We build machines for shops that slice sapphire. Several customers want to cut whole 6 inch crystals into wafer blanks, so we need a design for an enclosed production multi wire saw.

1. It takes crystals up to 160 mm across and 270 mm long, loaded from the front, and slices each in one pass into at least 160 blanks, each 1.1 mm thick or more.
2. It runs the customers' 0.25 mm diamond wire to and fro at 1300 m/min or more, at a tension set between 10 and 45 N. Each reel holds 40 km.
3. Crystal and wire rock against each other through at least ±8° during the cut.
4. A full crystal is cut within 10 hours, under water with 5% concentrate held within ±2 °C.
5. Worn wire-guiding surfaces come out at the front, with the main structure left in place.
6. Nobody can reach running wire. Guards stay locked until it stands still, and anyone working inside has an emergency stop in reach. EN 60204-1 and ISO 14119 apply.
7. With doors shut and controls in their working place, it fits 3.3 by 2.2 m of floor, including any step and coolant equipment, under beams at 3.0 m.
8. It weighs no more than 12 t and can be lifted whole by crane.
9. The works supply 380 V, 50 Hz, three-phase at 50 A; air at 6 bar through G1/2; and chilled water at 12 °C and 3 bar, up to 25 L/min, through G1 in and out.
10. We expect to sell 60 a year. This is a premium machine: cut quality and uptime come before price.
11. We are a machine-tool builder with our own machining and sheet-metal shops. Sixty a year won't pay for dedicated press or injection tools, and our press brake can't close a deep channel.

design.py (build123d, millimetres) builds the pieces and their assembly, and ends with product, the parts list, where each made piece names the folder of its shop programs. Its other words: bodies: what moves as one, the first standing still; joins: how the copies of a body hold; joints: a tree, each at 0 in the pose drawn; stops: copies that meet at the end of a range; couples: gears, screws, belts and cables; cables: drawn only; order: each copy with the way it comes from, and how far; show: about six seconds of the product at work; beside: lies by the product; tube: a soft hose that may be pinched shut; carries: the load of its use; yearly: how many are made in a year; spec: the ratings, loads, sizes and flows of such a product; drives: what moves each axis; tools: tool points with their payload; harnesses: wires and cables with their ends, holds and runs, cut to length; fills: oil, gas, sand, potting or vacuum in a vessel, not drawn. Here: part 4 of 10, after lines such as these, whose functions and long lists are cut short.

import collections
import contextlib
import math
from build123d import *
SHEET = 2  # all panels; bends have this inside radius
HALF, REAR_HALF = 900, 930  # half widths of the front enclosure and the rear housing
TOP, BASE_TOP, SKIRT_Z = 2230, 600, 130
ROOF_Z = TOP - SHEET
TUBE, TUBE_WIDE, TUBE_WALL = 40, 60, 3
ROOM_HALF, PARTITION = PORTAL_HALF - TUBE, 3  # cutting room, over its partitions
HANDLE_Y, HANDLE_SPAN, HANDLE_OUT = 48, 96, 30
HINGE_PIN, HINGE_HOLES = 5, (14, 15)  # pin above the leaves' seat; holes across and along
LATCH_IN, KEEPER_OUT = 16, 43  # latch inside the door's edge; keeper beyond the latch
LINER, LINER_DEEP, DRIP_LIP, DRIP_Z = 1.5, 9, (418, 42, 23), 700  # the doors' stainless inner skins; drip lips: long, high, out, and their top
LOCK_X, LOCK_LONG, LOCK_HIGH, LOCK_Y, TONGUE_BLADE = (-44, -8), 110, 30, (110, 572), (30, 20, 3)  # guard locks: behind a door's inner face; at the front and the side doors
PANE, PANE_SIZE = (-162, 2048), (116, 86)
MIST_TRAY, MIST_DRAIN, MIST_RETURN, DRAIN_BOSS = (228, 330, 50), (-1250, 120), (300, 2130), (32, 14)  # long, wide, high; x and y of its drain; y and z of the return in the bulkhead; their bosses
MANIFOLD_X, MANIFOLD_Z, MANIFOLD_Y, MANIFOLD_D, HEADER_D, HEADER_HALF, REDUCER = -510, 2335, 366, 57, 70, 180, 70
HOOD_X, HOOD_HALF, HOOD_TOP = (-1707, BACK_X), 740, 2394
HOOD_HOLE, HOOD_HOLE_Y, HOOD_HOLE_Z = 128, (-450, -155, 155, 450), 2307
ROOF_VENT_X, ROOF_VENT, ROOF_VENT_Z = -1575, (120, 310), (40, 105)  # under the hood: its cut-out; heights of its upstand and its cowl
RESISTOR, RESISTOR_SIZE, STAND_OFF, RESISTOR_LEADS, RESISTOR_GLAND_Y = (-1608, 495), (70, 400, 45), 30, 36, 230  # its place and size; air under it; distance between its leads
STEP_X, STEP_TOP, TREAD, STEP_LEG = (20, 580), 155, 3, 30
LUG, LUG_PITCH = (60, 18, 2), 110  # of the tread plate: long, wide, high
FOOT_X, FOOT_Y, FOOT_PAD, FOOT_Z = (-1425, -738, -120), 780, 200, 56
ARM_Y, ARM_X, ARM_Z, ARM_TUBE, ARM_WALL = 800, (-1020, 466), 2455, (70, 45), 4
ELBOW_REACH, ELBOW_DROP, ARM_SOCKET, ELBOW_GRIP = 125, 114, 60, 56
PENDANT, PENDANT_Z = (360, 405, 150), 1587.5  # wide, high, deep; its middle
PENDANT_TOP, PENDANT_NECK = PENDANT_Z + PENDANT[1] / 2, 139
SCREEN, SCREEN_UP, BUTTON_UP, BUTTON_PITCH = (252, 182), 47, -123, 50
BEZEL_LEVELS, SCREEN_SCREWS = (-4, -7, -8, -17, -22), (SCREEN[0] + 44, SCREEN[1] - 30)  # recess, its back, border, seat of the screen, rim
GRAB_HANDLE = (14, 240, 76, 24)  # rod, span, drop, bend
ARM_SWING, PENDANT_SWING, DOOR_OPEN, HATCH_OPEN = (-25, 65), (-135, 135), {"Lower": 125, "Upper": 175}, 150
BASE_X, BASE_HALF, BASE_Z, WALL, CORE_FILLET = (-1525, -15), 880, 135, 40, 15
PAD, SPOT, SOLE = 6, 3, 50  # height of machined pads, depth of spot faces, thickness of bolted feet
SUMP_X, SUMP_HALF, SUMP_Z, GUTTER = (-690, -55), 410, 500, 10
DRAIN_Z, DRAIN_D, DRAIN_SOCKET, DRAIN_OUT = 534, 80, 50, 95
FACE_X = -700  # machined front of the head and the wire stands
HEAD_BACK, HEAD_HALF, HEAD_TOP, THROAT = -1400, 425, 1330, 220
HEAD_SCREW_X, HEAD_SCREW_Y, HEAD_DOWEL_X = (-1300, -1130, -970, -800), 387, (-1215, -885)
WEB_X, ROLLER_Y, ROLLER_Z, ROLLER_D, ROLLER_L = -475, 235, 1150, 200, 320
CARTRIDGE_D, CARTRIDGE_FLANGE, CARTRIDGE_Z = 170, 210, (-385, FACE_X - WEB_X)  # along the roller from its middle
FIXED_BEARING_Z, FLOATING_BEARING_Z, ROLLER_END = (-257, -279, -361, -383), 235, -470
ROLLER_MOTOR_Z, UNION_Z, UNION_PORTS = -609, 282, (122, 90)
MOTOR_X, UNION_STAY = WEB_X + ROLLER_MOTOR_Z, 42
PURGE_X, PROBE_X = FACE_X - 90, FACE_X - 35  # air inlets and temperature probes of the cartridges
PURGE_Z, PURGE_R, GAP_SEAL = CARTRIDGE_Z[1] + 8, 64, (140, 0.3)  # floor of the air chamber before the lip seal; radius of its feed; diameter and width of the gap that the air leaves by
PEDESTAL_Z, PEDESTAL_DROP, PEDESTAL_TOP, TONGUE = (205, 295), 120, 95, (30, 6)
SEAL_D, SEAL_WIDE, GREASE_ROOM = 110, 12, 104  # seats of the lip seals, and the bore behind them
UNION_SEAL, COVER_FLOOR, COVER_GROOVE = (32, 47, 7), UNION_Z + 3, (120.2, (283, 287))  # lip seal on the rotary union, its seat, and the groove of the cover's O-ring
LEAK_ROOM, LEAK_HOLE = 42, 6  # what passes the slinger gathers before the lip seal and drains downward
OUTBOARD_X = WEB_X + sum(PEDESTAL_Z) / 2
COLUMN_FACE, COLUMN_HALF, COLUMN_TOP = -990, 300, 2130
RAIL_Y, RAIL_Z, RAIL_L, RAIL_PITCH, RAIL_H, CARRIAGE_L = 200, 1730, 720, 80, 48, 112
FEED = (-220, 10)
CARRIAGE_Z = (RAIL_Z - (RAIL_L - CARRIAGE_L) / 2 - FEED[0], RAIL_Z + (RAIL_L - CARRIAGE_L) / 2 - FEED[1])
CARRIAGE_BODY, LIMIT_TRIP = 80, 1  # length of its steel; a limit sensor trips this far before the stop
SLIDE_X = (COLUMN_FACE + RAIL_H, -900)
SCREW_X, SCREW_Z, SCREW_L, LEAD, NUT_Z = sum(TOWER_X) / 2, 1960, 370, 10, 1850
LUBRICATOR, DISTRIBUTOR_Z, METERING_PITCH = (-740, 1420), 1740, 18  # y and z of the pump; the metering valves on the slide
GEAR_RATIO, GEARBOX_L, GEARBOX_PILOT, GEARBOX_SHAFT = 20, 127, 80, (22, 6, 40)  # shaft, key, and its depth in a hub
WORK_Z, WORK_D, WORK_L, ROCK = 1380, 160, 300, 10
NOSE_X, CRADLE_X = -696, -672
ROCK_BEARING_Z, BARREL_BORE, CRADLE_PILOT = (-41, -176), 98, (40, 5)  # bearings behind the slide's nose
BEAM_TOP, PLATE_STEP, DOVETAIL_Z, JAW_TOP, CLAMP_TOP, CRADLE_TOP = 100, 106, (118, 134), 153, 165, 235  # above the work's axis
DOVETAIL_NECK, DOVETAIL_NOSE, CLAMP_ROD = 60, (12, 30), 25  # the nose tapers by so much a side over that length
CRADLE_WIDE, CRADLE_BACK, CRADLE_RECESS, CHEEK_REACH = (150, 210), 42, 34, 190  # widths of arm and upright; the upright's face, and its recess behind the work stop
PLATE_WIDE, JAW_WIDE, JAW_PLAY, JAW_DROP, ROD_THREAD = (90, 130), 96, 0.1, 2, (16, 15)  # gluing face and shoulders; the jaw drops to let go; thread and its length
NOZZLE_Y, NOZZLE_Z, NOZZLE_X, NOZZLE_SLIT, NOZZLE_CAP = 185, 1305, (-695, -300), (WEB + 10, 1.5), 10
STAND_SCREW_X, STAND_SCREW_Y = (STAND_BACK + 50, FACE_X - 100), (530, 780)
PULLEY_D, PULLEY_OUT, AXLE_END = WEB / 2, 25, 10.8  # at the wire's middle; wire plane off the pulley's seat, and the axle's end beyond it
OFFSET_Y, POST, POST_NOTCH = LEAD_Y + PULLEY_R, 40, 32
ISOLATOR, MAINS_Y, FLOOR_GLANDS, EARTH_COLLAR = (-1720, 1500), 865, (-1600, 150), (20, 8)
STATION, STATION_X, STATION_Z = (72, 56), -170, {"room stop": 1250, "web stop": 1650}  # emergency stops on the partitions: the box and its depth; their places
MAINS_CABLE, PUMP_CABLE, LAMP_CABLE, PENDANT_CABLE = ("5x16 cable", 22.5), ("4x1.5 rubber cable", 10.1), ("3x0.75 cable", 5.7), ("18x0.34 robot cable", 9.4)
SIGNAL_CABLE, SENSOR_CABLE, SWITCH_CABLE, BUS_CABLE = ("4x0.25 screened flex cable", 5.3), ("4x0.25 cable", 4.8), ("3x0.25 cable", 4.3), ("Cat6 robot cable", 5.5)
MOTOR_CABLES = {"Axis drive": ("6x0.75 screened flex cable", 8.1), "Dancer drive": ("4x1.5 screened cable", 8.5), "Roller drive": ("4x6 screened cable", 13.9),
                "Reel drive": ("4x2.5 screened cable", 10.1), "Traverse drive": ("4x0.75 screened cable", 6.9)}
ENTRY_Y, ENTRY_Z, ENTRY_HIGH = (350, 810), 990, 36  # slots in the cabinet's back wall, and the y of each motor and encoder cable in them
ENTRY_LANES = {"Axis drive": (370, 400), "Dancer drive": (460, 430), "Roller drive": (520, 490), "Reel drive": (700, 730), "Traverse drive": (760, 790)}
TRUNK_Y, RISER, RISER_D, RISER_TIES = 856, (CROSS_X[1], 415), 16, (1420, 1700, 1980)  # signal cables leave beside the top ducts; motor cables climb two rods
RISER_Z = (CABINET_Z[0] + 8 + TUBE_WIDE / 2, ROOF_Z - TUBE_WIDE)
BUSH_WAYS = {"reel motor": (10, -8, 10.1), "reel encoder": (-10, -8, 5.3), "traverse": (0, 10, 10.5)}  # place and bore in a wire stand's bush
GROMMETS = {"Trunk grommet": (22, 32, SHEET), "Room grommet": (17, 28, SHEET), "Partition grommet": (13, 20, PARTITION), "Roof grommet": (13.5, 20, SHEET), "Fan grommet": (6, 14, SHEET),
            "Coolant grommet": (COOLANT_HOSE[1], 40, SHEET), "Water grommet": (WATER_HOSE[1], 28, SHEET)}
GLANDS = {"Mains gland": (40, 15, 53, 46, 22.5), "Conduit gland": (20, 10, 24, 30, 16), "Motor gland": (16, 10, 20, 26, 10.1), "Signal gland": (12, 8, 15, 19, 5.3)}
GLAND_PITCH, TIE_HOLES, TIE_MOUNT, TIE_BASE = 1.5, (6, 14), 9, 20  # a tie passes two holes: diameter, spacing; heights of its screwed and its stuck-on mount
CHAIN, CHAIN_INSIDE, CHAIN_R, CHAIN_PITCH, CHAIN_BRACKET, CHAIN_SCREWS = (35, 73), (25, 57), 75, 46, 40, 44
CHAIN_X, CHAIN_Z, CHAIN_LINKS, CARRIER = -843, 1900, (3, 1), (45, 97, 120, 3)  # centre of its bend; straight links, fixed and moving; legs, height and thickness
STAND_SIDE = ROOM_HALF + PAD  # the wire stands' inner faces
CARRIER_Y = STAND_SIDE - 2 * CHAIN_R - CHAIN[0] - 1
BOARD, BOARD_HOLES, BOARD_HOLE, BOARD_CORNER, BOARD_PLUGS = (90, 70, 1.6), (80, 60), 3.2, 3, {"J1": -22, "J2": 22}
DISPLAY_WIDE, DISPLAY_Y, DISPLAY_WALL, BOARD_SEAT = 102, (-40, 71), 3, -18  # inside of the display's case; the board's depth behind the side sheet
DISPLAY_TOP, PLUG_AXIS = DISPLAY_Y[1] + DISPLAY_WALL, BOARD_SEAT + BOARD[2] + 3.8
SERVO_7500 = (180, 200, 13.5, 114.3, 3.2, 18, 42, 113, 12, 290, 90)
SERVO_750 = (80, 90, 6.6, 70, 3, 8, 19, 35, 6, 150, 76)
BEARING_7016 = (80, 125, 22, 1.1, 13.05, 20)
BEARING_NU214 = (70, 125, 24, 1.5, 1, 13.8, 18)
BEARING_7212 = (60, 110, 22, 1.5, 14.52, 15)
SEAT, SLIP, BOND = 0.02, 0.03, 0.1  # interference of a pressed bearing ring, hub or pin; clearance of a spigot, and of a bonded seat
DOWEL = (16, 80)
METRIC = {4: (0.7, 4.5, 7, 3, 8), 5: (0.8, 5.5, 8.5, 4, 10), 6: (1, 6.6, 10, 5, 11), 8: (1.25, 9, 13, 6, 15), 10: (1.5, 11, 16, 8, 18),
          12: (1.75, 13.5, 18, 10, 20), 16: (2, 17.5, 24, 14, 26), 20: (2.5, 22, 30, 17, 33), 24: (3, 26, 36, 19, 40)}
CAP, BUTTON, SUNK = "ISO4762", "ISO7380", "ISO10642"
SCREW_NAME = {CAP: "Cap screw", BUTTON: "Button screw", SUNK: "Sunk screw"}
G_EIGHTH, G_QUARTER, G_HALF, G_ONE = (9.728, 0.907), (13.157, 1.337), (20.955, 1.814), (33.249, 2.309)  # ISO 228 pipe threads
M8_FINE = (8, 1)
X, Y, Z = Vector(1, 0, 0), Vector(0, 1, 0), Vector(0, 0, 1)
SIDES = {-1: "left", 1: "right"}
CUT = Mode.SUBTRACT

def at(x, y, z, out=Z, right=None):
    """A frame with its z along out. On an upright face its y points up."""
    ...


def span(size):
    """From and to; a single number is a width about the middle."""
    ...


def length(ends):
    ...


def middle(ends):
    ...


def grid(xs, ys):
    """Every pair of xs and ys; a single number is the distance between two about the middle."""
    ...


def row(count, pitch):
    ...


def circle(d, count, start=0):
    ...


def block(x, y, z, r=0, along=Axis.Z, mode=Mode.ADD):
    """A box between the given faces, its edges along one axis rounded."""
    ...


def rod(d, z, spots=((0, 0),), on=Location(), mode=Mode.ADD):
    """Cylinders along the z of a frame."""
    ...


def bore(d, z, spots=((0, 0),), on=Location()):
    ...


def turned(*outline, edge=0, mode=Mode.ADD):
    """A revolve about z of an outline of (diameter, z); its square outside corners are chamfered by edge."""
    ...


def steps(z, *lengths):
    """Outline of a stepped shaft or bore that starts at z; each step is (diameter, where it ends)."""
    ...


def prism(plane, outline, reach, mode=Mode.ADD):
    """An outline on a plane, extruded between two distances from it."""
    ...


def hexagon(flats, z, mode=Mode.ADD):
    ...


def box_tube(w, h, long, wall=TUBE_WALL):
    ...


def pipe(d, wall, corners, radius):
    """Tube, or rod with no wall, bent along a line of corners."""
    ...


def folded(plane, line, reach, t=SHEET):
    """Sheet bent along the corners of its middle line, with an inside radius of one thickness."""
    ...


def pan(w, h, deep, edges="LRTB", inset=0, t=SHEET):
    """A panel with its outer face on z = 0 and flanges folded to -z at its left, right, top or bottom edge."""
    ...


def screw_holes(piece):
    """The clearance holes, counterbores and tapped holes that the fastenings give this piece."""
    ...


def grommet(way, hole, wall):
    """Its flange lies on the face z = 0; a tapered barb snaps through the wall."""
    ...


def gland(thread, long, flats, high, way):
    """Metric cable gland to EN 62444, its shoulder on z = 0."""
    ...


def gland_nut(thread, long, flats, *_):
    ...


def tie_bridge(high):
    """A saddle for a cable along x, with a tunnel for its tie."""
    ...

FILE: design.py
def make_resistor_hood():
    with BuildPart() as part:
        pan(length(HOOD_X), 2 * HOOD_HALF, HOOD_TOP - TOP)
        front = at(0, 0, HOOD_HOLE_Z - HOOD_TOP, X)
        bore(HOOD_HOLE, (0, 200), grid(HOOD_HOLE_Y, 0), front)
        with Locations(*[(-length(HOOD_X) / 2, y, HOOD_HOLE_Z - HOOD_TOP + 10) for y in row(3, 360)]):
            block(10, 220, 20, 9, Axis.X, CUT)
        screw_holes("Resistor hood")
    return part.part


def make_hood_cleat():
    with BuildPart() as part:
        folded(Plane.XZ, [(30, SHEET / 2), (SHEET / 2, SHEET / 2), (SHEET / 2, 30)], 2 * HOOD_HALF - 40)
        screw_holes("Hood cleat")
    return part.part


def make_braking_resistor():
    with BuildPart() as part:
        wide, long, high = RESISTOR_SIZE
        block(wide, long, (0, high))
        block(wide - 10, long + 50, (0, 2))
        screw_holes("Braking resistor")
    return part.part


def make_stand_off():  # Keeps a hot resistor off the painted roof
    with BuildPart() as part:
        hexagon(10, (0, STAND_OFF))
        rod(5, (-8, 0))
        screw_holes("Stand-off")
    return part.part


def make_roof_vent():  # Lets the cabinet's air into the hood: a gasketed flange, a tight upstand, and louvres before a filter mat under a cowl
    with BuildPart() as part:
        (wide, long), (upstand, cowl) = ROOF_VENT, ROOF_VENT_Z
        block(wide + 50, long + 84, (0, 3), 8)
        block(wide + 16, long + 16, (0, cowl), 8)
        block(wide + 40, long + 40, (cowl, cowl + 5), 12)
        block(wide, long, (0, cowl), 6, mode=CUT)
        with Locations(*[(x, 0, z + 6) for x in span(wide + 16) for z in range(upstand, cowl - 12, 12)]):
            block(8, long - 10, 9, mode=CUT)
        with Locations(*[(0, y, z + 6) for y in span(long + 16) for z in range(upstand, cowl - 12, 12)]):
            block(wide - 10, 8, 9, mode=CUT)
        screw_holes("Roof vent")
    return part.part


# ---------------------------------------------------------------- what leads and holds the cables
def make_trunk_grommet():
    with BuildPart() as part:
        grommet(*GROMMETS["Trunk grommet"])
    return part.part


def make_room_grommet():
    with BuildPart() as part:
        grommet(*GROMMETS["Room grommet"])
    return part.part


def make_partition_grommet():
    with BuildPart() as part:
        grommet(*GROMMETS["Partition grommet"])
    return part.part


def make_roof_grommet():
    with BuildPart() as part:
        grommet(*GROMMETS["Roof grommet"])
    return part.part


def make_fan_grommet():
    with BuildPart() as part:
        grommet(*GROMMETS["Fan grommet"])
    return part.part


def make_coolant_grommet():
    with BuildPart() as part:
        grommet(*GROMMETS["Coolant grommet"])
    return part.part


def make_water_grommet():
    with BuildPart() as part:
        grommet(*GROMMETS["Water grommet"])
    return part.part


def make_mains_gland():
    with BuildPart() as part:
        gland(*GLANDS["Mains gland"])
    return part.part


def make_conduit_gland():
    with BuildPart() as part:
        gland(*GLANDS["Conduit gland"])
    return part.part


def make_motor_gland():
    with BuildPart() as part:
        gland(*GLANDS["Motor gland"])
    return part.part


def make_signal_gland():
    with BuildPart() as part:
        gland(*GLANDS["Signal gland"])
    return part.part


def make_mains_gland_nut():
    with BuildPart() as part:
        gland_nut(*GLANDS["Mains gland"])
    return part.part


def make_conduit_gland_nut():
    with BuildPart() as part:
        gland_nut(*GLANDS["Conduit gland"])
    return part.part


def make_motor_gland_nut():
    with BuildPart() as part:
        gland_nut(*GLANDS["Motor gland"])
    return part.part


def make_signal_gland_nut():
    with BuildPart() as part:
        gland_nut(*GLANDS["Signal gland"])
    return part.part


def make_entry_strip():  # Seals a slot in the cabinet's back wall and grips each cable; x is the distance from the middle
    with BuildPart() as part:
        block(ENTRY_Y, ENTRY_HIGH, (-SHEET, 0), 8)
        for z in ((0, 3), (-SHEET - 3, -SHEET)):
            block((ENTRY_Y[0] - 3, ENTRY_Y[1] + 3), ENTRY_HIGH + 6, z, 11)
        for kind, lanes in ENTRY_LANES.items():
            for lane, (_, d) in zip(lanes, (MOTOR_CABLES[kind], SIGNAL_CABLE)):
                bore(d, 12, [(lane, 0)])
    return part.part


def make_stand_bush():  # Keeps the wire room's spray out of a wire stand
    with BuildPart() as part:
        turned((0, 0), (52, 0), (52, -12), *steps(-12, (60, 0), (70, 3)), (0, 3), edge=0.8)
        for *spot, d in BUSH_WAYS.values():
            bore(d, (0, 3), [tuple(spot)])
    return part.part


def make_tie_mount():
    with BuildPart() as part:
        tie_bridge(TIE_MOUNT)
        rod(6, (-8, 0))
    return part.part


def make_tie_base():
    with BuildPart() as part:
        tie_bridge(TIE_BASE)
        block(38, 38, (0, 2), 4)
    return part.part


def make_earth_stud():  # Ring terminals lie between its collar and its nut
    with BuildPart() as part:
        turned((0, 0), *steps(0, EARTH_COLLAR, (6, 24)), (0, 24), edge=0.5)
        hexagon(10, (12, 17))
    return part.part


def make_riser_rod():  # Dropped through the roof rail into the rail below, and welded; cables are tied to it
    with BuildPart() as part:
        rod(RISER_D, (TUBE_WALL - TUBE_WIDE, length(RISER_Z) + TUBE_WIDE))
    return part.part


def chain_band(high, wide, mode):
    """A band along the chain's middle line: the bend round the y axis, the fixed run below, the moving run above."""
    ends = (-CHAIN_LINKS[0] * CHAIN_PITCH - CHAIN_BRACKET, -CHAIN_LINKS[1] * CHAIN_PITCH)
    with BuildSketch(Plane.XZ) as band:
        Circle(CHAIN_R + high / 2)
        Circle(CHAIN_R - high / 2, mode=CUT)
        split(bisect_by=Plane.YZ)
        for s, x in zip(SIDES, ends):
            with Locations((x / 2, s * CHAIN_R)):
                Rectangle(-x, high)
    extrude(band.sketch, wide / 2, both=True, mode=mode)


def make_drag_chain():
    with BuildPart() as part:
        chain_band(*CHAIN, Mode.ADD)
        chain_band(*CHAIN_INSIDE, CUT)
        straight = [Pos(-CHAIN_PITCH * (k + 0.5), 0, s * CHAIN_R) for s, links in zip(SIDES, CHAIN_LINKS) for k in range(links)]
        with Locations(*straight, *[Rot(0, 90 + angle, 0) * Pos(0, 0, CHAIN_R) for angle in row(5, 36)]):
            block(CHAIN_PITCH / 2, CHAIN_INSIDE[1], CHAIN[0] + 10, mode=CUT)  # between the cross bars
        with Locations((-CHAIN_LINKS[0] * CHAIN_PITCH, 0, -CHAIN_R)):
            block((-CHAIN_BRACKET, 0), CHAIN_INSIDE[1], (0, CHAIN[0]), mode=CUT)  # the fixed bracket is open over its screws
        screw_holes("Drag chain")
    return part.part


def make_chain_bracket():  # The chain's moving end: its floor lies on the carrier at z = 0, and its cheeks take the last link
    with BuildPart() as part:
        high, wide = CHAIN
        block((-CHAIN_BRACKET / 2, CHAIN_PITCH), wide + 6.2, (0, high + 1))
        block(CHAIN_BRACKET, wide + 0.2, (6, high + 1), mode=CUT)
        block((CHAIN_BRACKET / 2, CHAIN_PITCH), wide + 0.2, (0, high + 1), mode=CUT)
        screw_holes("Chain bracket")
    return part.part


def make_chain_carrier():  # Angle on the slide's saddle; its outer corner is the y axis
    with BuildPart() as part:
        foot, leg, high, thick = CARRIER
        folded(Plane.XZ, [(-foot, thick / 2), (-thick / 2, thick / 2), (-thick / 2, leg)], high, thick)
        screw_holes("Chain carrier")
    return part.part


# ---------------------------------------------------------------- tension display
def make_tension_board():  # Bridge amplifier and four red digits
    with BuildPart() as part:
        block(*BOARD[:2], (0, BOARD[2]), BOARD_CORNER)
        bore(BOARD_HOLE, (0, BOARD[2]), grid(*BOARD_HOLES))
    return part.part


def make_display_case():  # Its rim lies on the side sheet round the pane, at z = 0; its back reaches up to the side rail
    with BuildPart() as part:
        wide, floor = DISPLAY_WIDE + 2 * DISPLAY_WALL, (-TUBE - DISPLAY_WALL, -TUBE)
        block(wide, (DISPLAY_Y[0] - DISPLAY_WALL, DISPLAY_TOP), (floor[0], 0), 6)
        block(wide, (0, ROOF_Z - PANE[1] - 8), floor, 6)
        block(DISPLAY_WIDE, DISPLAY_Y, (floor[1], 0), 3, mode=CUT)
        for x in row(2, DISPLAY_WIDE - 12):
            prism(Plane.YZ, [(DISPLAY_TOP, floor[1]), (DISPLAY_TOP + 55, floor[1]), (DISPLAY_TOP, floor[1] + 14)], [x + side for side in span(DISPLAY_WALL)])
        rod(7, (floor[1], BOARD_SEAT), grid(*BOARD_HOLES))
        bore(2.3, (BOARD_SEAT - 10, BOARD_SEAT), grid(*BOARD_HOLES))
        screw_holes("Display case")
    return part.part


def make_board_screw():
    with BuildPart() as part:
        turned((0, -9.5), (0.6, -9.5), *steps(-7.2, (2.9, 0), (5.5, 1.4)), (3.6, 2.4), (0, 2.4))
        with PolarLocations(0, 2, angular_range=180):
            block(2.8, 0.6, (1, 2.4), mode=CUT)
    return part.part


# ---------------------------------------------------------------- pendant
def make_arm_beam():
    with BuildPart() as part:
        box_tube(ARM_TUBE[1], ARM_TUBE[0], length(ARM_X) - 2 * (ELBOW_REACH - ARM_SOCKET), ARM_WALL)
        screw_holes("Arm beam")
    return part.part


def make_arm_drop():
    with BuildPart() as part:
        box_tube(*ARM_TUBE, ARM_Z - ELBOW_DROP - PENDANT_TOP - PENDANT_NECK + 2 * ARM_SOCKET, ARM_WALL)
        screw_holes("Arm drop")
    return part.part


def elbow_outline(high, wide, radius, mode):
    with BuildSketch(Plane.XZ) as outline:
        Polygon((-high / 2, -ELBOW_DROP), (high / 2, -ELBOW_DROP), (high / 2, -high / 2), (ELBOW_REACH, -high / 2), (ELBOW_REACH, high / 2), (-high / 2, high / 2), align=None)
        fillet(outline.vertices().sort_by_distance((-high, high))[0], radius)
    extrude(outline.sketch, wide / 2, both=True, mode=mode)


def make_arm_elbow():  # The beam leaves along +x, the drop along -z
    with BuildPart() as part:
        inside = [size - 2 * ARM_WALL for size in ARM_TUBE]
        elbow_outline(ARM_TUBE[0] + 10, ARM_TUBE[1] + 10, 70, Mode.ADD)
        elbow_outline(*inside, 61, CUT)
        block((ELBOW_REACH - ARM_SOCKET, ELBOW_REACH), ARM_TUBE[1], ARM_TUBE[0], 5, Axis.X, CUT)
        block(*ARM_TUBE, (-ELBOW_DROP, ARM_SOCKET - ELBOW_DROP), 5, mode=CUT)
        block((ELBOW_GRIP - 2, ELBOW_GRIP + 2), *inside[::-1])  # strain relief of the pendant's cables
        bore(PENDANT_CABLE[1] + BUS_CABLE[1], 4, on=at(ELBOW_GRIP, 0, 0, X))
        screw_holes("Arm elbow")
    return part.part


def stop_sector(d, z, swing, mode):
    """The groove in which a swivel's stop lug, 10 degrees wide, runs through its swing."""
    with BuildSketch(Plane.XZ.rotated((0, 0, swing[0] - 5))) as section:
        Polygon(*[(v / 2, h) for v, h in ((d[0], z[0]), (d[1], z[0]), (d[1], z[1]), (d[0], z[1]))], align=None)
    revolve(section.sketch.faces(), Axis.Z, length(swing) + 10, mode=mode)


def make_arm_swivel_base():
    with BuildPart() as part:
        block(130, 130, (0, 12), 12)
        rod(92, (0, 90))
        turned((0, 0), *steps(0, (40, 12), (70.1, 24.1), (60.1, 90)), (0, 90), mode=CUT)
        stop_sector((68, 82), (12, 24.1), ARM_SWING, CUT)
        screw_holes("Arm swivel base")
    return part.part


def make_arm_swivel_neck():
    with BuildPart() as part:
        seat = ARM_Z - ELBOW_DROP - TOP
        turned((0, 12), *steps(12, (70, 24), (60, 90), (92, seat)), (0, seat))
        stop_sector((68, 80), (13, 23), (0, 0), Mode.ADD)
        block(*ARM_TUBE, (seat, seat + ARM_SOCKET), 5)
        bore(32, (0, seat + ARM_SOCKET))
        screw_holes("Arm swivel neck")
    return part.part


def make_pendant_swivel_socket():
    with BuildPart() as part:
        block(ARM_TUBE[0] + 12, ARM_TUBE[1] + 14, (66, PENDANT_NECK), 10)
        turned((0, 20), *steps(20, (48, 32), (40, 66)), (0, 66))
        stop_sector((46, 55), (21, 31), (0, 0), Mode.ADD)
        block(*ARM_TUBE, (PENDANT_NECK - ARM_SOCKET, PENDANT_NECK), 5, mode=CUT)
        bore(30, (0, PENDANT_NECK))
        screw_holes("Pendant swivel socket")
    return part.part


def make_pendant_swivel_flange():
    with BuildPart() as part:
        block(ARM_TUBE[0] + 16, ARM_TUBE[1] + 21, (0, 66), 14)
        turned((0, 0), *steps(0, (30, 19.9), (48.1, 32), (40.1, 66)), (0, 66), mode=CUT)
        stop_sector((46, 57), (19.9, 32), [-a for a in PENDANT_SWING[::-1]], CUT)
        screw_holes("Pendant swivel flange")
    return part.part


def make_pendant_case():  # Seen from behind
    with BuildPart() as part:
        pan(PENDANT[0], PENDANT[1], PENDANT[2] - 8)
        bore(30, (0, PENDANT[1]), on=at(0, 0, -PENDANT[2] / 2, Y))
        screw_holes("Pendant case")
    return part.part


def make_pendant_bezel():  # Front plate with a raised border and a rim that enters the case
    with BuildPart() as part:
        (wide, high, _), (recess, back, border, seat, rim) = PENDANT, BEZEL_LEVELS
        block(wide, high, (border, 0), 3)
        block(wide - 2 * SHEET - 0.4, high - 2 * SHEET, (rim, border), 4)
        block(wide - 30, high - 30, (recess, 0), 4, mode=CUT)
        block(wide - 28, high - 36, (rim, seat), 10, mode=CUT)
        block(SCREEN[0] + 28, (BUTTON_UP - 22, SCREEN_UP + SCREEN[1] / 2 + 14), (seat, back), 10, mode=CUT)
        with Locations((0, SCREEN_UP)):
            block(SCREEN[0] + 1, SCREEN[1] + 1, 30, 3.5, mode=CUT)
        screw_holes("Pendant bezel")
    return part.part


def make_touch_screen():
    with BuildPart() as part:
        block(*SCREEN, (-7, -4), 3)
        block(SCREEN[0] + 16, SCREEN[1] + 16, (-55, -7))
        block(SCREEN_SCREWS[0] + 14, SCREEN[1], (-19, -17))
        screw_holes("Touch screen")
    return part.part


def panel_button(*head):
    """A 16 mm control unit, its bezel on z = 0."""
    turned((0, -35), *steps(-35, (14, -14), (16, 0)), *head, (0, head[-1][1]))


def make_push_button():
    with BuildPart() as part:
        panel_button(*steps(0, (22, 5), (18, 8)))
    return part.part


def make_mode_switch():  # Its key selects set-up
    with BuildPart() as part:
        panel_button((18, 0), (18, 2), (10, 4))
        block(1.5, 7, (-6, 4), mode=CUT)
    return part.part


def make_stop_button():
    with BuildPart() as part:
        panel_button(*steps(0, (20, 8), (26, 15)), (18, 19))
    return part.part


def make_button_nut():
    with BuildPart() as part:
        hexagon(19, (0, 3))
        bore(16, (0, 3))
    return part.part


def grab_handle_line():
    _, wide, drop, _ = GRAB_HANDLE
    return [(0, s * wide / 2, z) for s, z in ((-1, 0), (-1, drop), (1, drop), (1, 0))]


def make_pendant_handle():
    with BuildPart() as part:
        pipe(GRAB_HANDLE[0], 0, grab_handle_line(), GRAB_HANDLE[3])
        screw_holes("Pendant handle")
    return part.part

# ---------------------------------------------------------------- step
def make_step_long_rail():
    with BuildPart() as part:
        box_tube(STEP_LEG, TUBE, 2 * (HALF - STEP_LEG), SHEET)
    return part.part


def make_step_cross_rail():
    with BuildPart() as part:
        box_tube(STEP_LEG, TUBE, length(STEP_X) - 2 * STEP_LEG, SHEET)
    return part.part


def make_step_corner_leg():
    with BuildPart() as part:
        box_tube(STEP_LEG, STEP_LEG, STEP_TOP - TREAD - 4, SHEET)
    return part.part


def make_step_middle_leg():
    with BuildPart() as part:
        box_tube(STEP_LEG, STEP_LEG, STEP_TOP - TREAD - TUBE - 4, SHEET)
    return part.part


def make_step_foot():
    with BuildPart() as part:
        block(STEP_LEG + 10, STEP_LEG + 10, (0, 4), 4)
    return part.part


def make_step_gusset():
    with BuildPart() as part:
        prism(Plane.XY, [(0, 0), (0, -90), (12, -90), (90, -8), (90, 0)], 4)
        prism(Plane.XY, [(12, -12), (12, -52), (48, -12)], 4, CUT)
    return part.part


def tread_lugs():
    return [(x, y, 45 if (i + k) % 2 else -45) for i, x in enumerate(row(5, LUG_PITCH)) for k, y in enumerate(row(16, LUG_PITCH))]


def make_tread_plate():  # Embossed with lugs that lie crosswise in turn
    with BuildPart() as part:
        block(length(STEP_X), 2 * HALF, (-TREAD, 0))
        with BuildSketch(mode=Mode.PRIVATE) as outline:
            SlotOverall(*LUG[:2])
        lug = extrude(outline.sketch, LUG[2], taper=45, mode=Mode.PRIVATE).solid()
        lugs = [Pos(x, y) * Rot(0, 0, angle) for x, y, angle in tread_lugs()]
        add([lug.moved(place) for place in lugs])
        add([lug.moved(Pos(0, 0, -TREAD) * place) for place in lugs], mode=CUT)
    return part.part


# ---------------------------------------------------------------- layout: where each copy goes, what holds it, and when it is fitted
PLACES, PLACE_OF, BODY_OF, STEP_OF, HOLES, TAPPED, REAMED, FASTENERS = {}, {}, {}, {}, {}, {}, {}, {}
JOINS, JOINTS, STOPS, COUPLES, DRIVES, ORDER = [], [], [], [], [], []
BENCHES = [ORDER]  # the machine, and the groups that are being built beside it
FLIP = Rot(0, 180, 0)


def listed(vector):
    return [round(v, 4) + 0.0 for v in vector]


def point(frame, x=0, y=0, z=0):
    return (frame * Pos(x, y, z)).position


def toward(frame, x=0, y=0, z=1):
    return point(frame, x, y, z) - point(frame)


def up(frame, z):
    return frame * Pos(0, 0, z)


def behind(frame, z):
    """The frame at z, facing the other way."""
    return up(frame, z) * FLIP


def copy(piece, place, body="frame"):
    PLACES.setdefault(piece, []).append(place)
    name = f"{piece}-{len(PLACES[piece])}"
    PLACE_OF[name], BODY_OF[name] = place, body
    return name


def fit(copies, way=None, travel=40, **how):
    """One step of the order of assembly."""
    BENCHES[-1].append({"put": list(copies), **(how or ({"from": listed(way), "travel": travel} if BENCHES[-1] else {}))})
    STEP_OF.update(dict.fromkeys(copies, (BENCHES[-1], BENCHES[-1][-1])))
    return copies


def put(piece, place, body="frame", way=None, travel=40, **how):
    """Fits one copy, along its own z unless a way is given."""
    return fit([copy(piece, place, body)], toward(place) if way is None else way, travel, **how)[0]


def put_all(piece, places, body="frame", way=None, travel=40):
    return fit([copy(piece, place, body) for place in places], toward(places[0]) if way is None else way, travel)


@contextlib.contextmanager
def group(name, way=None, travel=40, **how):
    """What is fitted inside is built on the bench, and then goes in as one."""
    BENCHES.append([])
    yield
    built = BENCHES.pop()
    fit(["@" + name], way, travel, **how)
    BENCHES[-1].insert(-1, {"group": name, "steps": built})


@contextlib.contextmanager
def following(name):
    """What is fitted inside goes in right after that copy."""
    bench, step = STEP_OF[name]
    BENCHES.append([step])
    yield
    k = bench.index(step)
    bench[k:k + 1] = BENCHES.pop()


def last_fitted():
    return ORDER[-1]["put"][-1]


def join(how, first, *others):
    JOINS.extend([other, first, how] for other in others)


def hole(name, frame, *outline, thread=None, reamed=False):
    """Notes a hole of (diameter, depth) steps that goes into a copy against the frame's z."""
    local, piece = PLACE_OF[name].inverse() * frame, name.rpartition("-")[0]
    entry = (listed(point(local)), listed(toward(local, z=-1)), ((0, outline[0][1]), *outline, (0, outline[-1][1])))
    if entry not in HOLES.setdefault(piece, []):
        HOLES[piece].append(entry)
        if thread:
            TAPPED.setdefault(piece, []).append({"male": False, "d": thread[0], "pitch": thread[1], "from": entry[0], "to": listed(point(local, z=-thread[2]))})
        if reamed:
            REAMED.setdefault(piece, []).append(entry[0])


def tap_drill(d, pitch):
    """The stock drill for a thread's core."""
    return round(d - pitch + 0.001, 1) if d < 14 else round(2 * (d - pitch)) / 2


def tap(name, frame, m, engaged):
    pitch = METRIC[m][0]
    deep = math.ceil(engaged + 2 * pitch)
    port(name, frame, (m, pitch), deep, math.ceil(deep + 3 * pitch))


def port(name, frame, thread, tapped, drilled):
    """A thread of (diameter, pitch) whose core hole runs on."""
    hole(name, frame, *steps(0, (thread[0], tapped), (tap_drill(*thread), drilled)), thread=(*thread, tapped))


def dowels(spots, z, upper, lower):
    """Pins that are driven through a foot into the piece under it."""
    d, long = DOWEL
    for x, y in spots:
        hole(upper, at(x, y, z, -Z), *steps(0, (d, SOLE + SPOT)), reamed=True)
        hole(lower, at(x, y, z), *steps(0, (d - SEAT, long - SOLE + 2)), reamed=True)
        join("press", lower, put("Dowel", at(x, y, z + SOLE - long), travel=long + 5))


def fasten(standard, m, long, seat, spots, through, into, grip, sink=0, nuts=0, singly=False, aside=None, further=()):
    """Screws whose heads bear on the frame seat, pass grip of the copies through, and end in a tapped hole,
    or in nuts at the foot of socket holes that deep. In tight places they go in singly, or from aside: a shift in the frame, outward in x.
    Further moves lead out of a recess."""
    _, clear, _, _, counterbore = METRIC[m]
    piece, seats = f"{SCREW_NAME[standard]} M{m}x{long}", [seat * Pos(x, y) for x, y in spots]
    FASTENERS[piece] = {"bought": f"{standard} M{m}x{long}"}
    passage = [(2.24 * m, 0), (clear, 1.12 * m - clear / 2), (clear, grip)] if standard == SUNK else steps(-sink, *[(counterbore, 0)] * (sink > 0), (clear, grip))
    for place in seats:
        for name in [through] if isinstance(through, str) else through:
            hole(name, place, *passage)
        if nuts:
            hole(into, place, *passage, *steps(grip, (2.5 * m, grip + nuts)))
        else:
            tap(into, up(place, -grip), m, long - grip)
    if aside or singly or further:
        for (x, _), place in zip(spots, seats):
            moves = [toward(place) * (long + sink + 2)] + ([toward(place, math.copysign(aside[0], x), aside[1], 0)] if aside else [])
            put(piece, place, BODY_OF[into], path=[listed(move) for move in (*moves, *further)])
    else:
        put_all(piece, seats, BODY_OF[into], travel=long + sink + 2)
    if nuts:
        put_all(nut(m), [behind(place, -grip) for place in seats], travel=2 * m + nuts)


def nut(m):
    FASTENERS[f"Nut M{m}"] = {"bought": f"ISO4032 M{m}"}
    return f"Nut M{m}"


def joint(name, kind, on, place, axis, ends=None, **more):
    """The joint and the body that it moves have one name."""
    JOINTS.append({"name": name, "type": kind, "on": on, "moves": name, "at": listed(point(place)), "axis": listed(axis), **({"range": list(ends)} if ends else {}), **more})


def stop(name, value, *between):
    STOPS.append({"joint": name, "at": value, "between": list(between)})


def drive(name, by, rated, peak, speed, brake=False):
    DRIVES.append({"joint": name, "by": list(by), "rated": rated, "peak": peak, "speed": speed, "brake": brake})


def follows(name, driver, ratio, *between):
    COUPLES.append({"follows": name, "drive": driver, "ratio": ratio, "between": list(between), "unit": True})


def bearing(kind, place, inner_body, outer_body, way, travel):
    return fit([copy(kind + " inner", place, inner_body), copy(kind + " outer", place, outer_body)], way, travel)


def servo(kind, place, turning, on, travel, key=Location()):
    return fit([copy(kind + " case", place, on), copy(kind + " shaft", place * key, turning)], -toward(place), travel)


def bolt_servo(size, m, long, place, case, into):
    fasten(CAP, m, long, behind(place, -size[5]), circle(size[1], 4, 45), case, into, size[5])


def geared_servo(axis, place, on, output, plate):
    """Planetary gearbox and braked servo motor behind a plate."""
    rotor, back = axis + " rotor", up(place, -GEARBOX_L)
    housing, shaft, hub = fit([copy("Gearbox housing", place, on), copy("Gearbox shaft", place, output), copy("Gearbox hub", place, rotor)], -toward(place), 55)
    fasten(CAP, 6, 20, behind(place, -8), circle(100, 4, 45), housing, plate, 8, aside=(30, 0))
    motor = servo("Axis motor", back, rotor, on, 40)
    bolt_servo(SERVO_750, 6, 20, back, motor[0], housing)
    join("clamp", motor[1], hub)
    joint(rotor, "hinge", on, place, toward(place))
    follows(rotor, output, GEAR_RATIO, hub, shaft)
    return shaft, motor


def hinges(door, places, through, post, ends=(0, 180), **more):
    """Butt hinges; each frame has z out of the panel and x toward the door."""
    body = BODY_OF[door]
    for place in places:
        fixed, moving = fit([copy("Hinge frame leaf", place), copy("Hinge door leaf", place, body)], toward(place), 20)
        for leaves, into, x in (([fixed, *through], post, -HINGE_HOLES[0]), ([moving], door, HINGE_HOLES[0])):
            fasten(SUNK, 5, 12, up(place, HINGE_PIN), grid([x], 2 * HINGE_HOLES[1]), leaves, into, HINGE_PIN + SHEET * (len(leaves) - 1))
    joint(body, "hinge", "frame", up(place, HINGE_PIN), toward(place, y=-1, z=0), ends, **{"holds_by": "hand", **more})
    return fixed, moving


def latch(door, place, post):
    """Lever latch; the frame's x points to its keeper."""
    body = BODY_OF[door] + " latch"
    keeper = put("Latch keeper", place * Pos(KEEPER_OUT, 0))
    fasten(BUTTON, 4, 8, up(place, 3), grid([KEEPER_OUT], 46), keeper, post, 3)
    base, lever = fit([copy("Latch base", place, BODY_OF[door]), copy("Latch lever", place, body)], toward(place, -1, 0, 0), 20)
    fasten(BUTTON, 4, 8, up(place, 3), grid(0, 46), base, door, 3)
    joint(body, "hinge", BODY_OF[door], place, toward(place), holds_by=[base, lever])
    return {body: 180}


def handle(door, place):
    grip = put("Door handle", place, BODY_OF[door])
    fasten(BUTTON, 5, 10, behind(place, -SHEET), grid(0, HANDLE_SPAN), door, grip, SHEET)


def drain_boss(sheet, place):
    """A boss with a G1/2 thread, welded over a hole. Gives the frame at its mouth."""
    boss, mouth = put("Drain boss", place), up(place, DRAIN_BOSS[1])
    hole(sheet, place, *steps(0, (tap_drill(*G_HALF), SHEET)))
    port(boss, mouth, G_HALF, DRAIN_BOSS[1], DRAIN_BOSS[1] + 1)
    join("weld", sheet, boss)
    return mouth


def guard_lock(place, into, *sheets):
    lock, grip = put("Guard lock", place), LOCK_HIGH - 8
    fasten(CAP, 5, 30, up(place, grip), grid([middle(LOCK_X)], 80), [lock, *sheets], into, grip + LINER * len(sheets), LOCK_HIGH - grip)
    return lock


def stop_station(load, s, out):
    """On either face of a partition."""
    place = up(at(STATION_X, s * (ROOM_HALF - PARTITION / 2), STATION_Z[load], out), PARTITION / 2)
    station = put("Stop station", place, path=[listed(out * 100), [300, 0, 0]])
    fasten(BUTTON, 5, 10, up(place, 4), grid(STATION[0] + 20, 0), station, partitions[s], 4)
    return station


def lock_tongue(skin, lock):
    """Welded on, so that it can't be taken off to defeat the lock (ISO 14119)."""
    join("weld", skin, put("Lock tongue", PLACE_OF[lock], BODY_OF[skin], toward(PLACE_OF[lock], -1, 0, 0)))


def line_door(door, piece, deep, lock, lip=None):
    body = BODY_OF[door]
    with group(body + " liner", -X):
        liner = put(piece, behind(PLACE_OF[door], -deep), body)
        lock_tongue(liner, lock)
        if lip:
            join("weld", liner, put("Drip lip", lip, body))
    join("glue", door, liner)


def pulley(body, place, carrier, from_behind=False):
    """A guide pulley on two ball bearings, held on its seat by one screw. Where it faces a wall, the screw comes through its post from behind, and the pulley slides off sideways."""
    on, way = BODY_OF[carrier], toward(place)
    with group(body, way, 20):
        hub = put("Pulley hub", place, body)
        join("overmould", hub, put("Pulley tread", place, body, in_place="poured"))  # cast on with a bonding agent
        rear = bearing("Pulley bearing", up(place, -11), on, body, -way, 12)
        put("Pulley spacer", place, on, way, 15)
        front = bearing("Pulley bearing", up(place, 2), on, body, way, 12)
        join("press", hub, rear[1], front[1])
        axle = put("Offset axle" if from_behind else "Pulley axle", place, on, -way, 25)
        if from_behind:
            put("Pulley cap", place, on, way, 10)
            fasten(CAP, 8, 16, up(place, 14), [(0, 0)], [], axle, 14 - AXLE_END)
    if from_behind:
        fasten(CAP, 8, 35, behind(place, -PULLEY_OUT - 23), [(0, 0)], carrier, axle, 23, POST - 23)
    else:
        put("Pulley cap", place, on, way, 10)
        fasten(CAP, 8, 50, up(place, 14), [(0, 0)], [], carrier, PULLEY_OUT + 14)
    joint(body, "hinge", on, place, way)


ORIGIN = Location()

# Base, head, column and outboard stand
mounts = put_all("Levelling mount", [Pos(x, y) for x, y in grid(FOOT_X, 2 * FOOT_Y)])
base = put("Base", ORIGIN, travel=60)
for mount in mounts:
    tap(base, behind(PLACE_OF[mount], FOOT_Z), 24, 56)
head = put("Head", ORIGIN)
dowels([(x, s * HEAD_SCREW_Y) for x, s in zip(HEAD_DOWEL_X, SIDES)], BASE_TOP, head, base)
fasten(CAP, 20, 80, at(0, 0, BASE_TOP + SOLE), grid(HEAD_SCREW_X, 2 * HEAD_SCREW_Y), head, base, SOLE, singly=True)
for s in SIDES:
    tap(head, at(FACE_X - 70, s * HEAD_SCREW_Y, HEAD_TOP), 20, 30)  # for eye bolts, with the column's rear threads
column = put("Column", ORIGIN)
dowels([(-1200 + s * 78, s * (COLUMN_HALF + 50)) for s in SIDES], HEAD_TOP, column, head)
fasten(CAP, 20, 80, at(-1200, 0, HEAD_TOP + SOLE), grid(row(3, 155), 2 * COLUMN_HALF + 80), column, head, SOLE, SPOT)
outboard = put("Outboard stand", at(OUTBOARD_X, 0, BASE_TOP))
dowels([(OUTBOARD_X + 82, s * 265) for s in SIDES], BASE_TOP, outboard, base)
fasten(CAP, 16, 70, at(OUTBOARD_X, 0, BASE_TOP + WALL), grid(164, (-360, -170, 170, 360)), outboard, base, WALL, SPOT)
join("glue", base, put("Drain pipe", at(BASE_X[0], 0, DRAIN_Z, -X), travel=55))  # set in pipe sealant

# Feed axis
carriages = []
for s in SIDES:
    seat = at(COLUMN_FACE, s * RAIL_Y, RAIL_Z, X)
    fasten(CAP, 8, 35, up(seat, 17), grid(0, row(RAIL_L // RAIL_PITCH, RAIL_PITCH)), put("Feed rail", seat), column, 17, 12)
    carriages += [put("Feed carriage", seat * Pos(0, z - RAIL_Z), "feed", Z, COLUMN_TOP + 60 - z) for z in CARRIAGE_Z]
    for end, value, carriage in zip(SIDES, FEED, carriages[-2:]):
        place = seat * Pos(0, end * (RAIL_L / 2 + 15))
        buffer = put("Stop block", place, travel=50)
        fasten(CAP, 10, 45, up(place, 29), [(0, 0)], buffer, column, 29, 11)
        if s < 0:
            stop("feed", value, carriage, buffer)
            place = PLACE_OF[carriage] * Pos(-70, value + end * (CARRIAGE_BODY / 2 - LIMIT_TRIP), -8)
            fasten(CAP, 5, 50, up(place, 40), grid(16, 0), put("Limit sensor", place, travel=60), column, 40, 10)
screw_axis, nut_seat = at(SCREW_X, 0, SCREW_Z, -Z), at(SCREW_X, 0, NUT_Z)
with group("ball screw", path=[[0, 0, -130], [200, 0, 0]]):
    feed_screw, feed_nut = fit([copy("Feed screw", screw_axis, "feed screw"), copy("Feed nut", nut_seat, "feed")])
    bracket = put("Nut bracket", nut_seat, "feed", travel=240)
    fasten(CAP, 8, 30, behind(nut_seat, -14), circle(78, 4, 45), feed_nut, bracket, 14)
support, _ = fit([copy("Screw support housing", screw_axis), copy("Screw support inner", screw_axis, "feed screw")], Z, 180)
fasten(CAP, 10, 45, behind(screw_axis, -64), circle(95, 4, 45), support, column, 30)
put("Lock nut M30", behind(screw_axis, -66), "feed screw", travel=110)
feed_coupling = put("Feed coupling", behind(screw_axis, -82), "feed screw", travel=100)
plate = put("Feed motor plate", at(SCREW_X, 0, COLUMN_TOP))
fasten(CAP, 10, 35, at(SCREW_X, 0, COLUMN_TOP + 15), grid((-55, 15), 196), plate, column, 15)
joint("feed", "slide", "frame", nut_seat, Z, FEED)
joint("feed screw", "hinge", "frame", screw_axis, -Z)
follows("feed screw", "feed", 360 / LEAD, feed_screw, feed_nut)
shaft, motor = geared_servo("feed", at(SCREW_X, 0, COLUMN_TOP + 15, -Z), "frame", "feed screw", plate)
join("clamp", feed_coupling, feed_screw, shaft)
drive("feed", motor, 9000, 9700, 25, brake=True)  # the drive's torque is limited to the support's thrust

# Slide and rocking spindle
nose = at(NOSE_X, 0, WORK_Z, X)
with group("slide", X, 1100):
    slide = put("Slide", nose, "feed")
    distributor = at(SLIDE_X[0] + PAD, 0, DISTRIBUTOR_Z, -X)
    fasten(CAP, 5, 30, up(distributor, 20), grid(104, 0), put("Distributor", distributor, "feed"), slide, 20)
    front = bearing("Rocking bearing", up(nose, ROCK_BEARING_Z[0]), "rock", "feed", X, 50)
    seal = put("Rocking seal", up(nose, -10), "feed")
    spindle = put("Rocking spindle", nose, "rock", travel=210)
    shoulder = ROCK_BEARING_Z[1] + BEARING_7212[2]
    put("Rocking spacer", up(nose, shoulder), "rock", -X, 220)
    rear = bearing("Rocking bearing", behind(nose, shoulder), "rock", "feed", -X, 100)  # back to back with the front one
    join("press", slide, front[1], rear[1], seal)
    join("press", spindle, front[0], rear[0])
    put("Lock nut M60", up(nose, ROCK_BEARING_Z[1] - 16), "rock", -X, 80)
    seat = up(nose, SLIDE_X[1] - NOSE_X - 12)
    plate = put("Rocking gear plate", seat, "feed", -X)
    fasten(CAP, 8, 25, seat * FLIP, circle(145, 4), plate, slide, 12)
    joint("rock", "hinge", "feed", nose, X, (-ROCK, ROCK))
    _, motor = geared_servo("rock", seat, "feed", "rock", plate)
    drive("rock", motor, 45, 130, 30, brake=True)
saddle = at(SLIDE_X[1], 0, 0, X)
for carriage in carriages:
    fasten(CAP, 10, 55, up(PLACE_OF[carriage], SLIDE_X[1] - COLUMN_FACE), grid(82, 62), slide, carriage, length(SLIDE_X), SPOT)
fasten(CAP, 10, 55, saddle, grid(70, (NUT_Z + 15, NUT_Z + 50)), slide, bracket, length(SLIDE_X), SPOT)
place = at(SLIDE_X[1] + SPOT, CARRIER_Y, CHAIN_Z - 100, X)
chain_carrier = put("Chain carrier", place, "feed")
fasten(CAP, 6, 16, up(place, CARRIER[3]), grid([-28], 80), chain_carrier, slide, CARRIER[3])

# Wire stands and the walls of the cutting room
stands, partitions = {}, {}
for s, side in SIDES.items():
    stands[s] = put(f"Wire stand {side}", ORIGIN, way=s * Y, travel=470)
    dowels(grid(STAND_SCREW_X, [s * middle(STAND_SCREW_Y)]), BASE_TOP, stands[s], base)
    fasten(CAP, 20, 80, at(0, 0, BASE_TOP + SOLE), grid(STAND_SCREW_X, [s * y for y in STAND_SCREW_Y]), stands[s], base, SOLE)
    partitions[s] = put(f"Partition {side}", at(0, s * (ROOM_HALF - PARTITION / 2), 0, -Y), way=X, travel=780)
    fasten(BUTTON, 6, 16, at(FACE_X - 35, s * (ROOM_HALF - PARTITION), 0, -s * Y), grid(0, (1450, 1800, 2050)), partitions[s], stands[s], PARTITION)
place = at(CHAIN_X, STAND_SIDE - CHAIN_R - CHAIN[0] / 2, CHAIN_Z, -Y, Z)
seat = at(CHAIN_X, CARRIER_Y, CHAIN_Z - 78, Y, Z)
drag_chain, chain_bracket = fit([copy("Drag chain", place), copy("Chain bracket", seat, "feed")], path=[[0, 0, 520]])
fasten(CAP, 6, 16, up(place, -CHAIN_R - CHAIN_INSIDE[0] / 2), grid([-CHAIN_LINKS[0] * CHAIN_PITCH - CHAIN_BRACKET / 2], CHAIN_SCREWS), drag_chain,
       stands[1], (CHAIN[0] - CHAIN_INSIDE[0]) / 2, further=[-Y * 50, X * 900])
fasten(CAP, 6, 16, up(seat, 6), grid(0, CHAIN_SCREWS), chain_bracket, chain_carrier, 6, further=[Y * 50, X * 900])
with group("bulkhead", path=[[200, 0, 0], [0, 0, 1700]]):
    bulkhead = put("Bulkhead", at(FACE_X, 0, middle((BASE_TOP, ROOF_Z)), -X))
    join("weld", bulkhead, put("Mist box", at(FACE_X - 75, 0, ROOF_Z - 128, -Z), way=-X))
    mist_return = put("Inlet fitting", drain_boss(bulkhead, at(FACE_X, *MIST_RETURN, -X)))
    join("glue", bulkhead, put("Shield wiper", at(FACE_X + SHEET, 0, WORK_Z, X)))
for s in SIDES:
    fasten(BUTTON, 5, 10, at(FACE_X + 18, s * (ROOM_HALF - PARTITION - SHEET), 0, -s * Y), grid(0, (750, 1400, 2050)), bulkhead, partitions[s], SHEET)
fasten(BUTTON, 5, 10, up(nose, SHEET), circle(130, 4, 45), put("Shield", nose, "feed"), slide, SHEET)
join("rests", base, put("Catch tray", at(WEB_X - 25, 0, SUMP_Z), path=[[0, 0, 210], [700, 0, 0]]))

# Roller units and their motors
coatings = {}
for s, side in SIDES.items():
    body, axis = f"{side} roller", at(WEB_X, s * ROLLER_Y, ROLLER_Z, X)
    with group(body, X, 1050):
        drum = put("Roller core", axis, body)
        with group(f"{side} sleeve", X, 330):
            sleeve = put("Roller sleeve", axis, body)
            coatings[s] = put("Roller coating", axis, body, in_place="poured")
            join("overmould", sleeve, coatings[s])  # cast on with a bonding agent
        with group(f"{side} journal", X):
            journal = put("Roller journal", axis, body)
            put("Journal O-ring", up(axis, 146), body, in_place="opened")
        fasten(CAP, 10, 25, up(axis, 167), circle(145, 6), journal, drum, 9, 11)
        fasten(CAP, 8, 25, up(axis, 192), circle(136, 6, 30), put("Sleeve ring", axis, body, travel=130), journal, 14)
        with group(f"{side} cartridge", -X, 280):
            cartridge = put("Cartridge", axis)
            join("press", cartridge, put("Cartridge seal", up(axis, PURGE_Z - SEAL_WIDE)))
        for k, z in enumerate(FIXED_BEARING_Z):  # two pairs back to back: the rear pair is turned round, so that all high shoulders face the spacers
            face = z + BEARING_7016[2]
            if k == 2:
                fit([copy("Inner spacer", up(axis, face), body), copy("Outer spacer", up(axis, face))], -X, 200)
            inner, outer = bearing("Fixed bearing", up(axis, z) if k < 2 else behind(axis, face), body, "frame", -X, 240)
            join("press", drum, inner)
        put("Lock nut M80", up(axis, FIXED_BEARING_Z[3] - 18), body, -X, 90)
        fasten(CAP, 6, 25, behind(axis, CARTRIDGE_Z[0] - 12), circle(147, 6), put("Cartridge cover", axis, way=-X, travel=90), cartridge, 12)
        join("press", drum, put("Roller key", axis, body, Z))
        join("press", drum, put("Roller hub", behind(axis, ROLLER_END), body, travel=55))
        put("Coupling spider", up(axis, ROLLER_END - 26), body, -X)
        with group(f"{side} pedestal", X, 90):
            pedestal = put("Pedestal", axis)
            join("press", pedestal, put("Pedestal seal", behind(axis, PEDESTAL_Z[0] + 12)))
        inner, outer = bearing("Floating bearing", up(axis, FLOATING_BEARING_Z), body, "frame", X, 70)
        join("press", journal, inner)
        put("Lock nut M70", behind(axis, FLOATING_BEARING_Z + 42), body, X)
        with group(f"{side} pedestal cover", X):
            cover, front = put("Pedestal cover", axis), up(axis, PEDESTAL_Z[1] + 12)
            hole(cover, axis * at(0, -83, PEDESTAL_Z[1] + 6, -Y), *steps(0, (LEAK_HOLE, 84 - LEAK_ROOM / 2)))
            join("press", cover, put("Cover seal", up(axis, COVER_FLOOR), way=-X))
            put("Cover O-ring", up(axis, middle(COVER_GROOVE[1])), in_place="opened")
        fasten(CAP, 6, 25, front, circle(147, 4, 45), cover, pedestal, 12)
        with group(f"{side} rotary union", X, 430):
            rotor, _ = fit([copy("Union rotor", up(axis, UNION_Z), body), copy("Union body", up(axis, UNION_Z))])
            join("press", rotor, put("Slinger", front, body, -X, 440))
        port(cover, front * Pos(0, UNION_STAY), (8, 1.25), 15, 18)  # blind
        put("Union stay", front * Pos(0, UNION_STAY), travel=50)
        for kind, z, reaches in (("Grease nipple", FLOATING_BEARING_Z - 9, GREASE_ROOM), ("Pedestal probe", FLOATING_BEARING_Z + 14, BEARING_NU214[1])):
            place = axis * at(0, PEDESTAL_TOP, z, Y)
            port(pedestal, place, M8_FINE, 10, PEDESTAL_TOP - reaches / 2 + 1)
            put(kind, place)
    fasten(CAP, 16, 50, up(axis, CARTRIDGE_Z[1] + 20), grid(166, 166), cartridge, head, 20, aside=(35, 0))
    fasten(CAP, 16, 60, at(OUTBOARD_X, s * ROLLER_Y, ROLLER_Z - PEDESTAL_DROP + 35), grid(48, 230), pedestal, outboard, 35, SPOT)
    for kind, x, thread in (("Cartridge probe", PROBE_X, M8_FINE), ("Purge fitting", PURGE_X, (10, 1.5))):
        place = at(x, s * ROLLER_Y, HEAD_TOP)
        port(head, place, thread, 12, HEAD_TOP - ROLLER_Z - CARTRIDGE_D / 2 + 1)
        put(kind, place, travel=100)
    seat, keyed = up(axis, ROLLER_MOTOR_Z) * Rot(0, 0, -90 * s), Rot(0, 0, 45)
    with group(f"{side} roller motor", -X, 470):
        motor = servo("Roller motor", seat, body, "frame", 0, keyed)
        join("press", motor[1], put("Motor hub", up(seat, SERVO_7500[7]) * keyed, body, travel=55))
    bolt_servo(SERVO_7500, 12, 40, seat, motor[0], head)
    joint(body, "hinge", "frame", axis, -X)
    drive(body, motor, 47.7, 143, 14340)  # 2390 rpm, 1500 m/min of wire

# Cradle, work clamp and nozzles
work, crown = at(WEB_X, 0, WORK_Z, X), at(WEB_X, 0, WORK_Z + CRADLE_TOP)
with group("cradle", X, 750):
    clamp = put("Work clamp", work, "rock")
    work_stop = put("Work stop", behind(work, -WORK_L / 2), "rock")
    fasten(BUTTON, 6, 16, behind(work, -WORK_L / 2 - 5), grid(118, [150]), work_stop, clamp, 5)
    cradle = put("Cradle", at(CRADLE_X, 0, WORK_Z, X), "rock", path=[[-8, 0, 0], [0, 0, 240]])
    fasten(CAP, 10, 90, crown, grid(200, 118), cradle, clamp, CRADLE_TOP - CLAMP_TOP)
    tap(cradle, crown * Pos(-75, 0), 10, 17)  # for an eye bolt
    hole(cradle, crown, *steps(0, (CLAMP_ROD + 1, CRADLE_TOP - CLAMP_TOP)))
    hole(clamp, up(crown, CLAMP_TOP - CRADLE_TOP), *steps(0, (CLAMP_ROD + 1, CLAMP_TOP - JAW_TOP)))
    jaw = put("Clamp jaw", work, "clamp", -Z, 50)
    tap(jaw, up(crown, JAW_TOP - CRADLE_TOP), *ROD_THREAD)
    cylinder = fit([copy("Clamp cylinder case", crown, "rock"), copy("Clamp cylinder rod", crown, "clamp")], Z, 100)
    fasten(CAP, 8, 90, up(crown, 70), grid(77, 77), cylinder[0], cradle, 70)
fasten(CAP, 10, 35, at(CRADLE_X + 21, 0, WORK_Z, X), circle(60, 6), cradle, spindle, 21, CRADLE_BACK - 21)
joint("clamp", "slide", "rock", crown, -Z, (0, JAW_DROP))
drive("clamp", cylinder, 2000, 2000, 50)
for s, side in SIDES.items():
    seat = at(NOZZLE_X[0], s * NOZZLE_Y, NOZZLE_Z, X)
    with group(f"{side} nozzle", X, 750):
        bar, foot, cap = put("Nozzle bar", seat), put("Nozzle foot", seat, way=-X), put("Nozzle cap", up(seat, length(NOZZLE_X)))
        join("weld", bar, foot, cap, put("Down pipe", at(MANIFOLD_X, s * NOZZLE_Y, NOZZLE_Z + TUBE / 2, Z, s * Y)))
        mouth = up(PLACE_OF[cap], NOZZLE_CAP)
        port(cap, mouth, G_HALF, NOZZLE_CAP, NOZZLE_CAP + 1)
        put("Nozzle plug", mouth)
    fasten(CAP, 6, 16, seat, grid(74, 0), [foot, bulkhead], head, PARTITION + SHEET, singly=True)
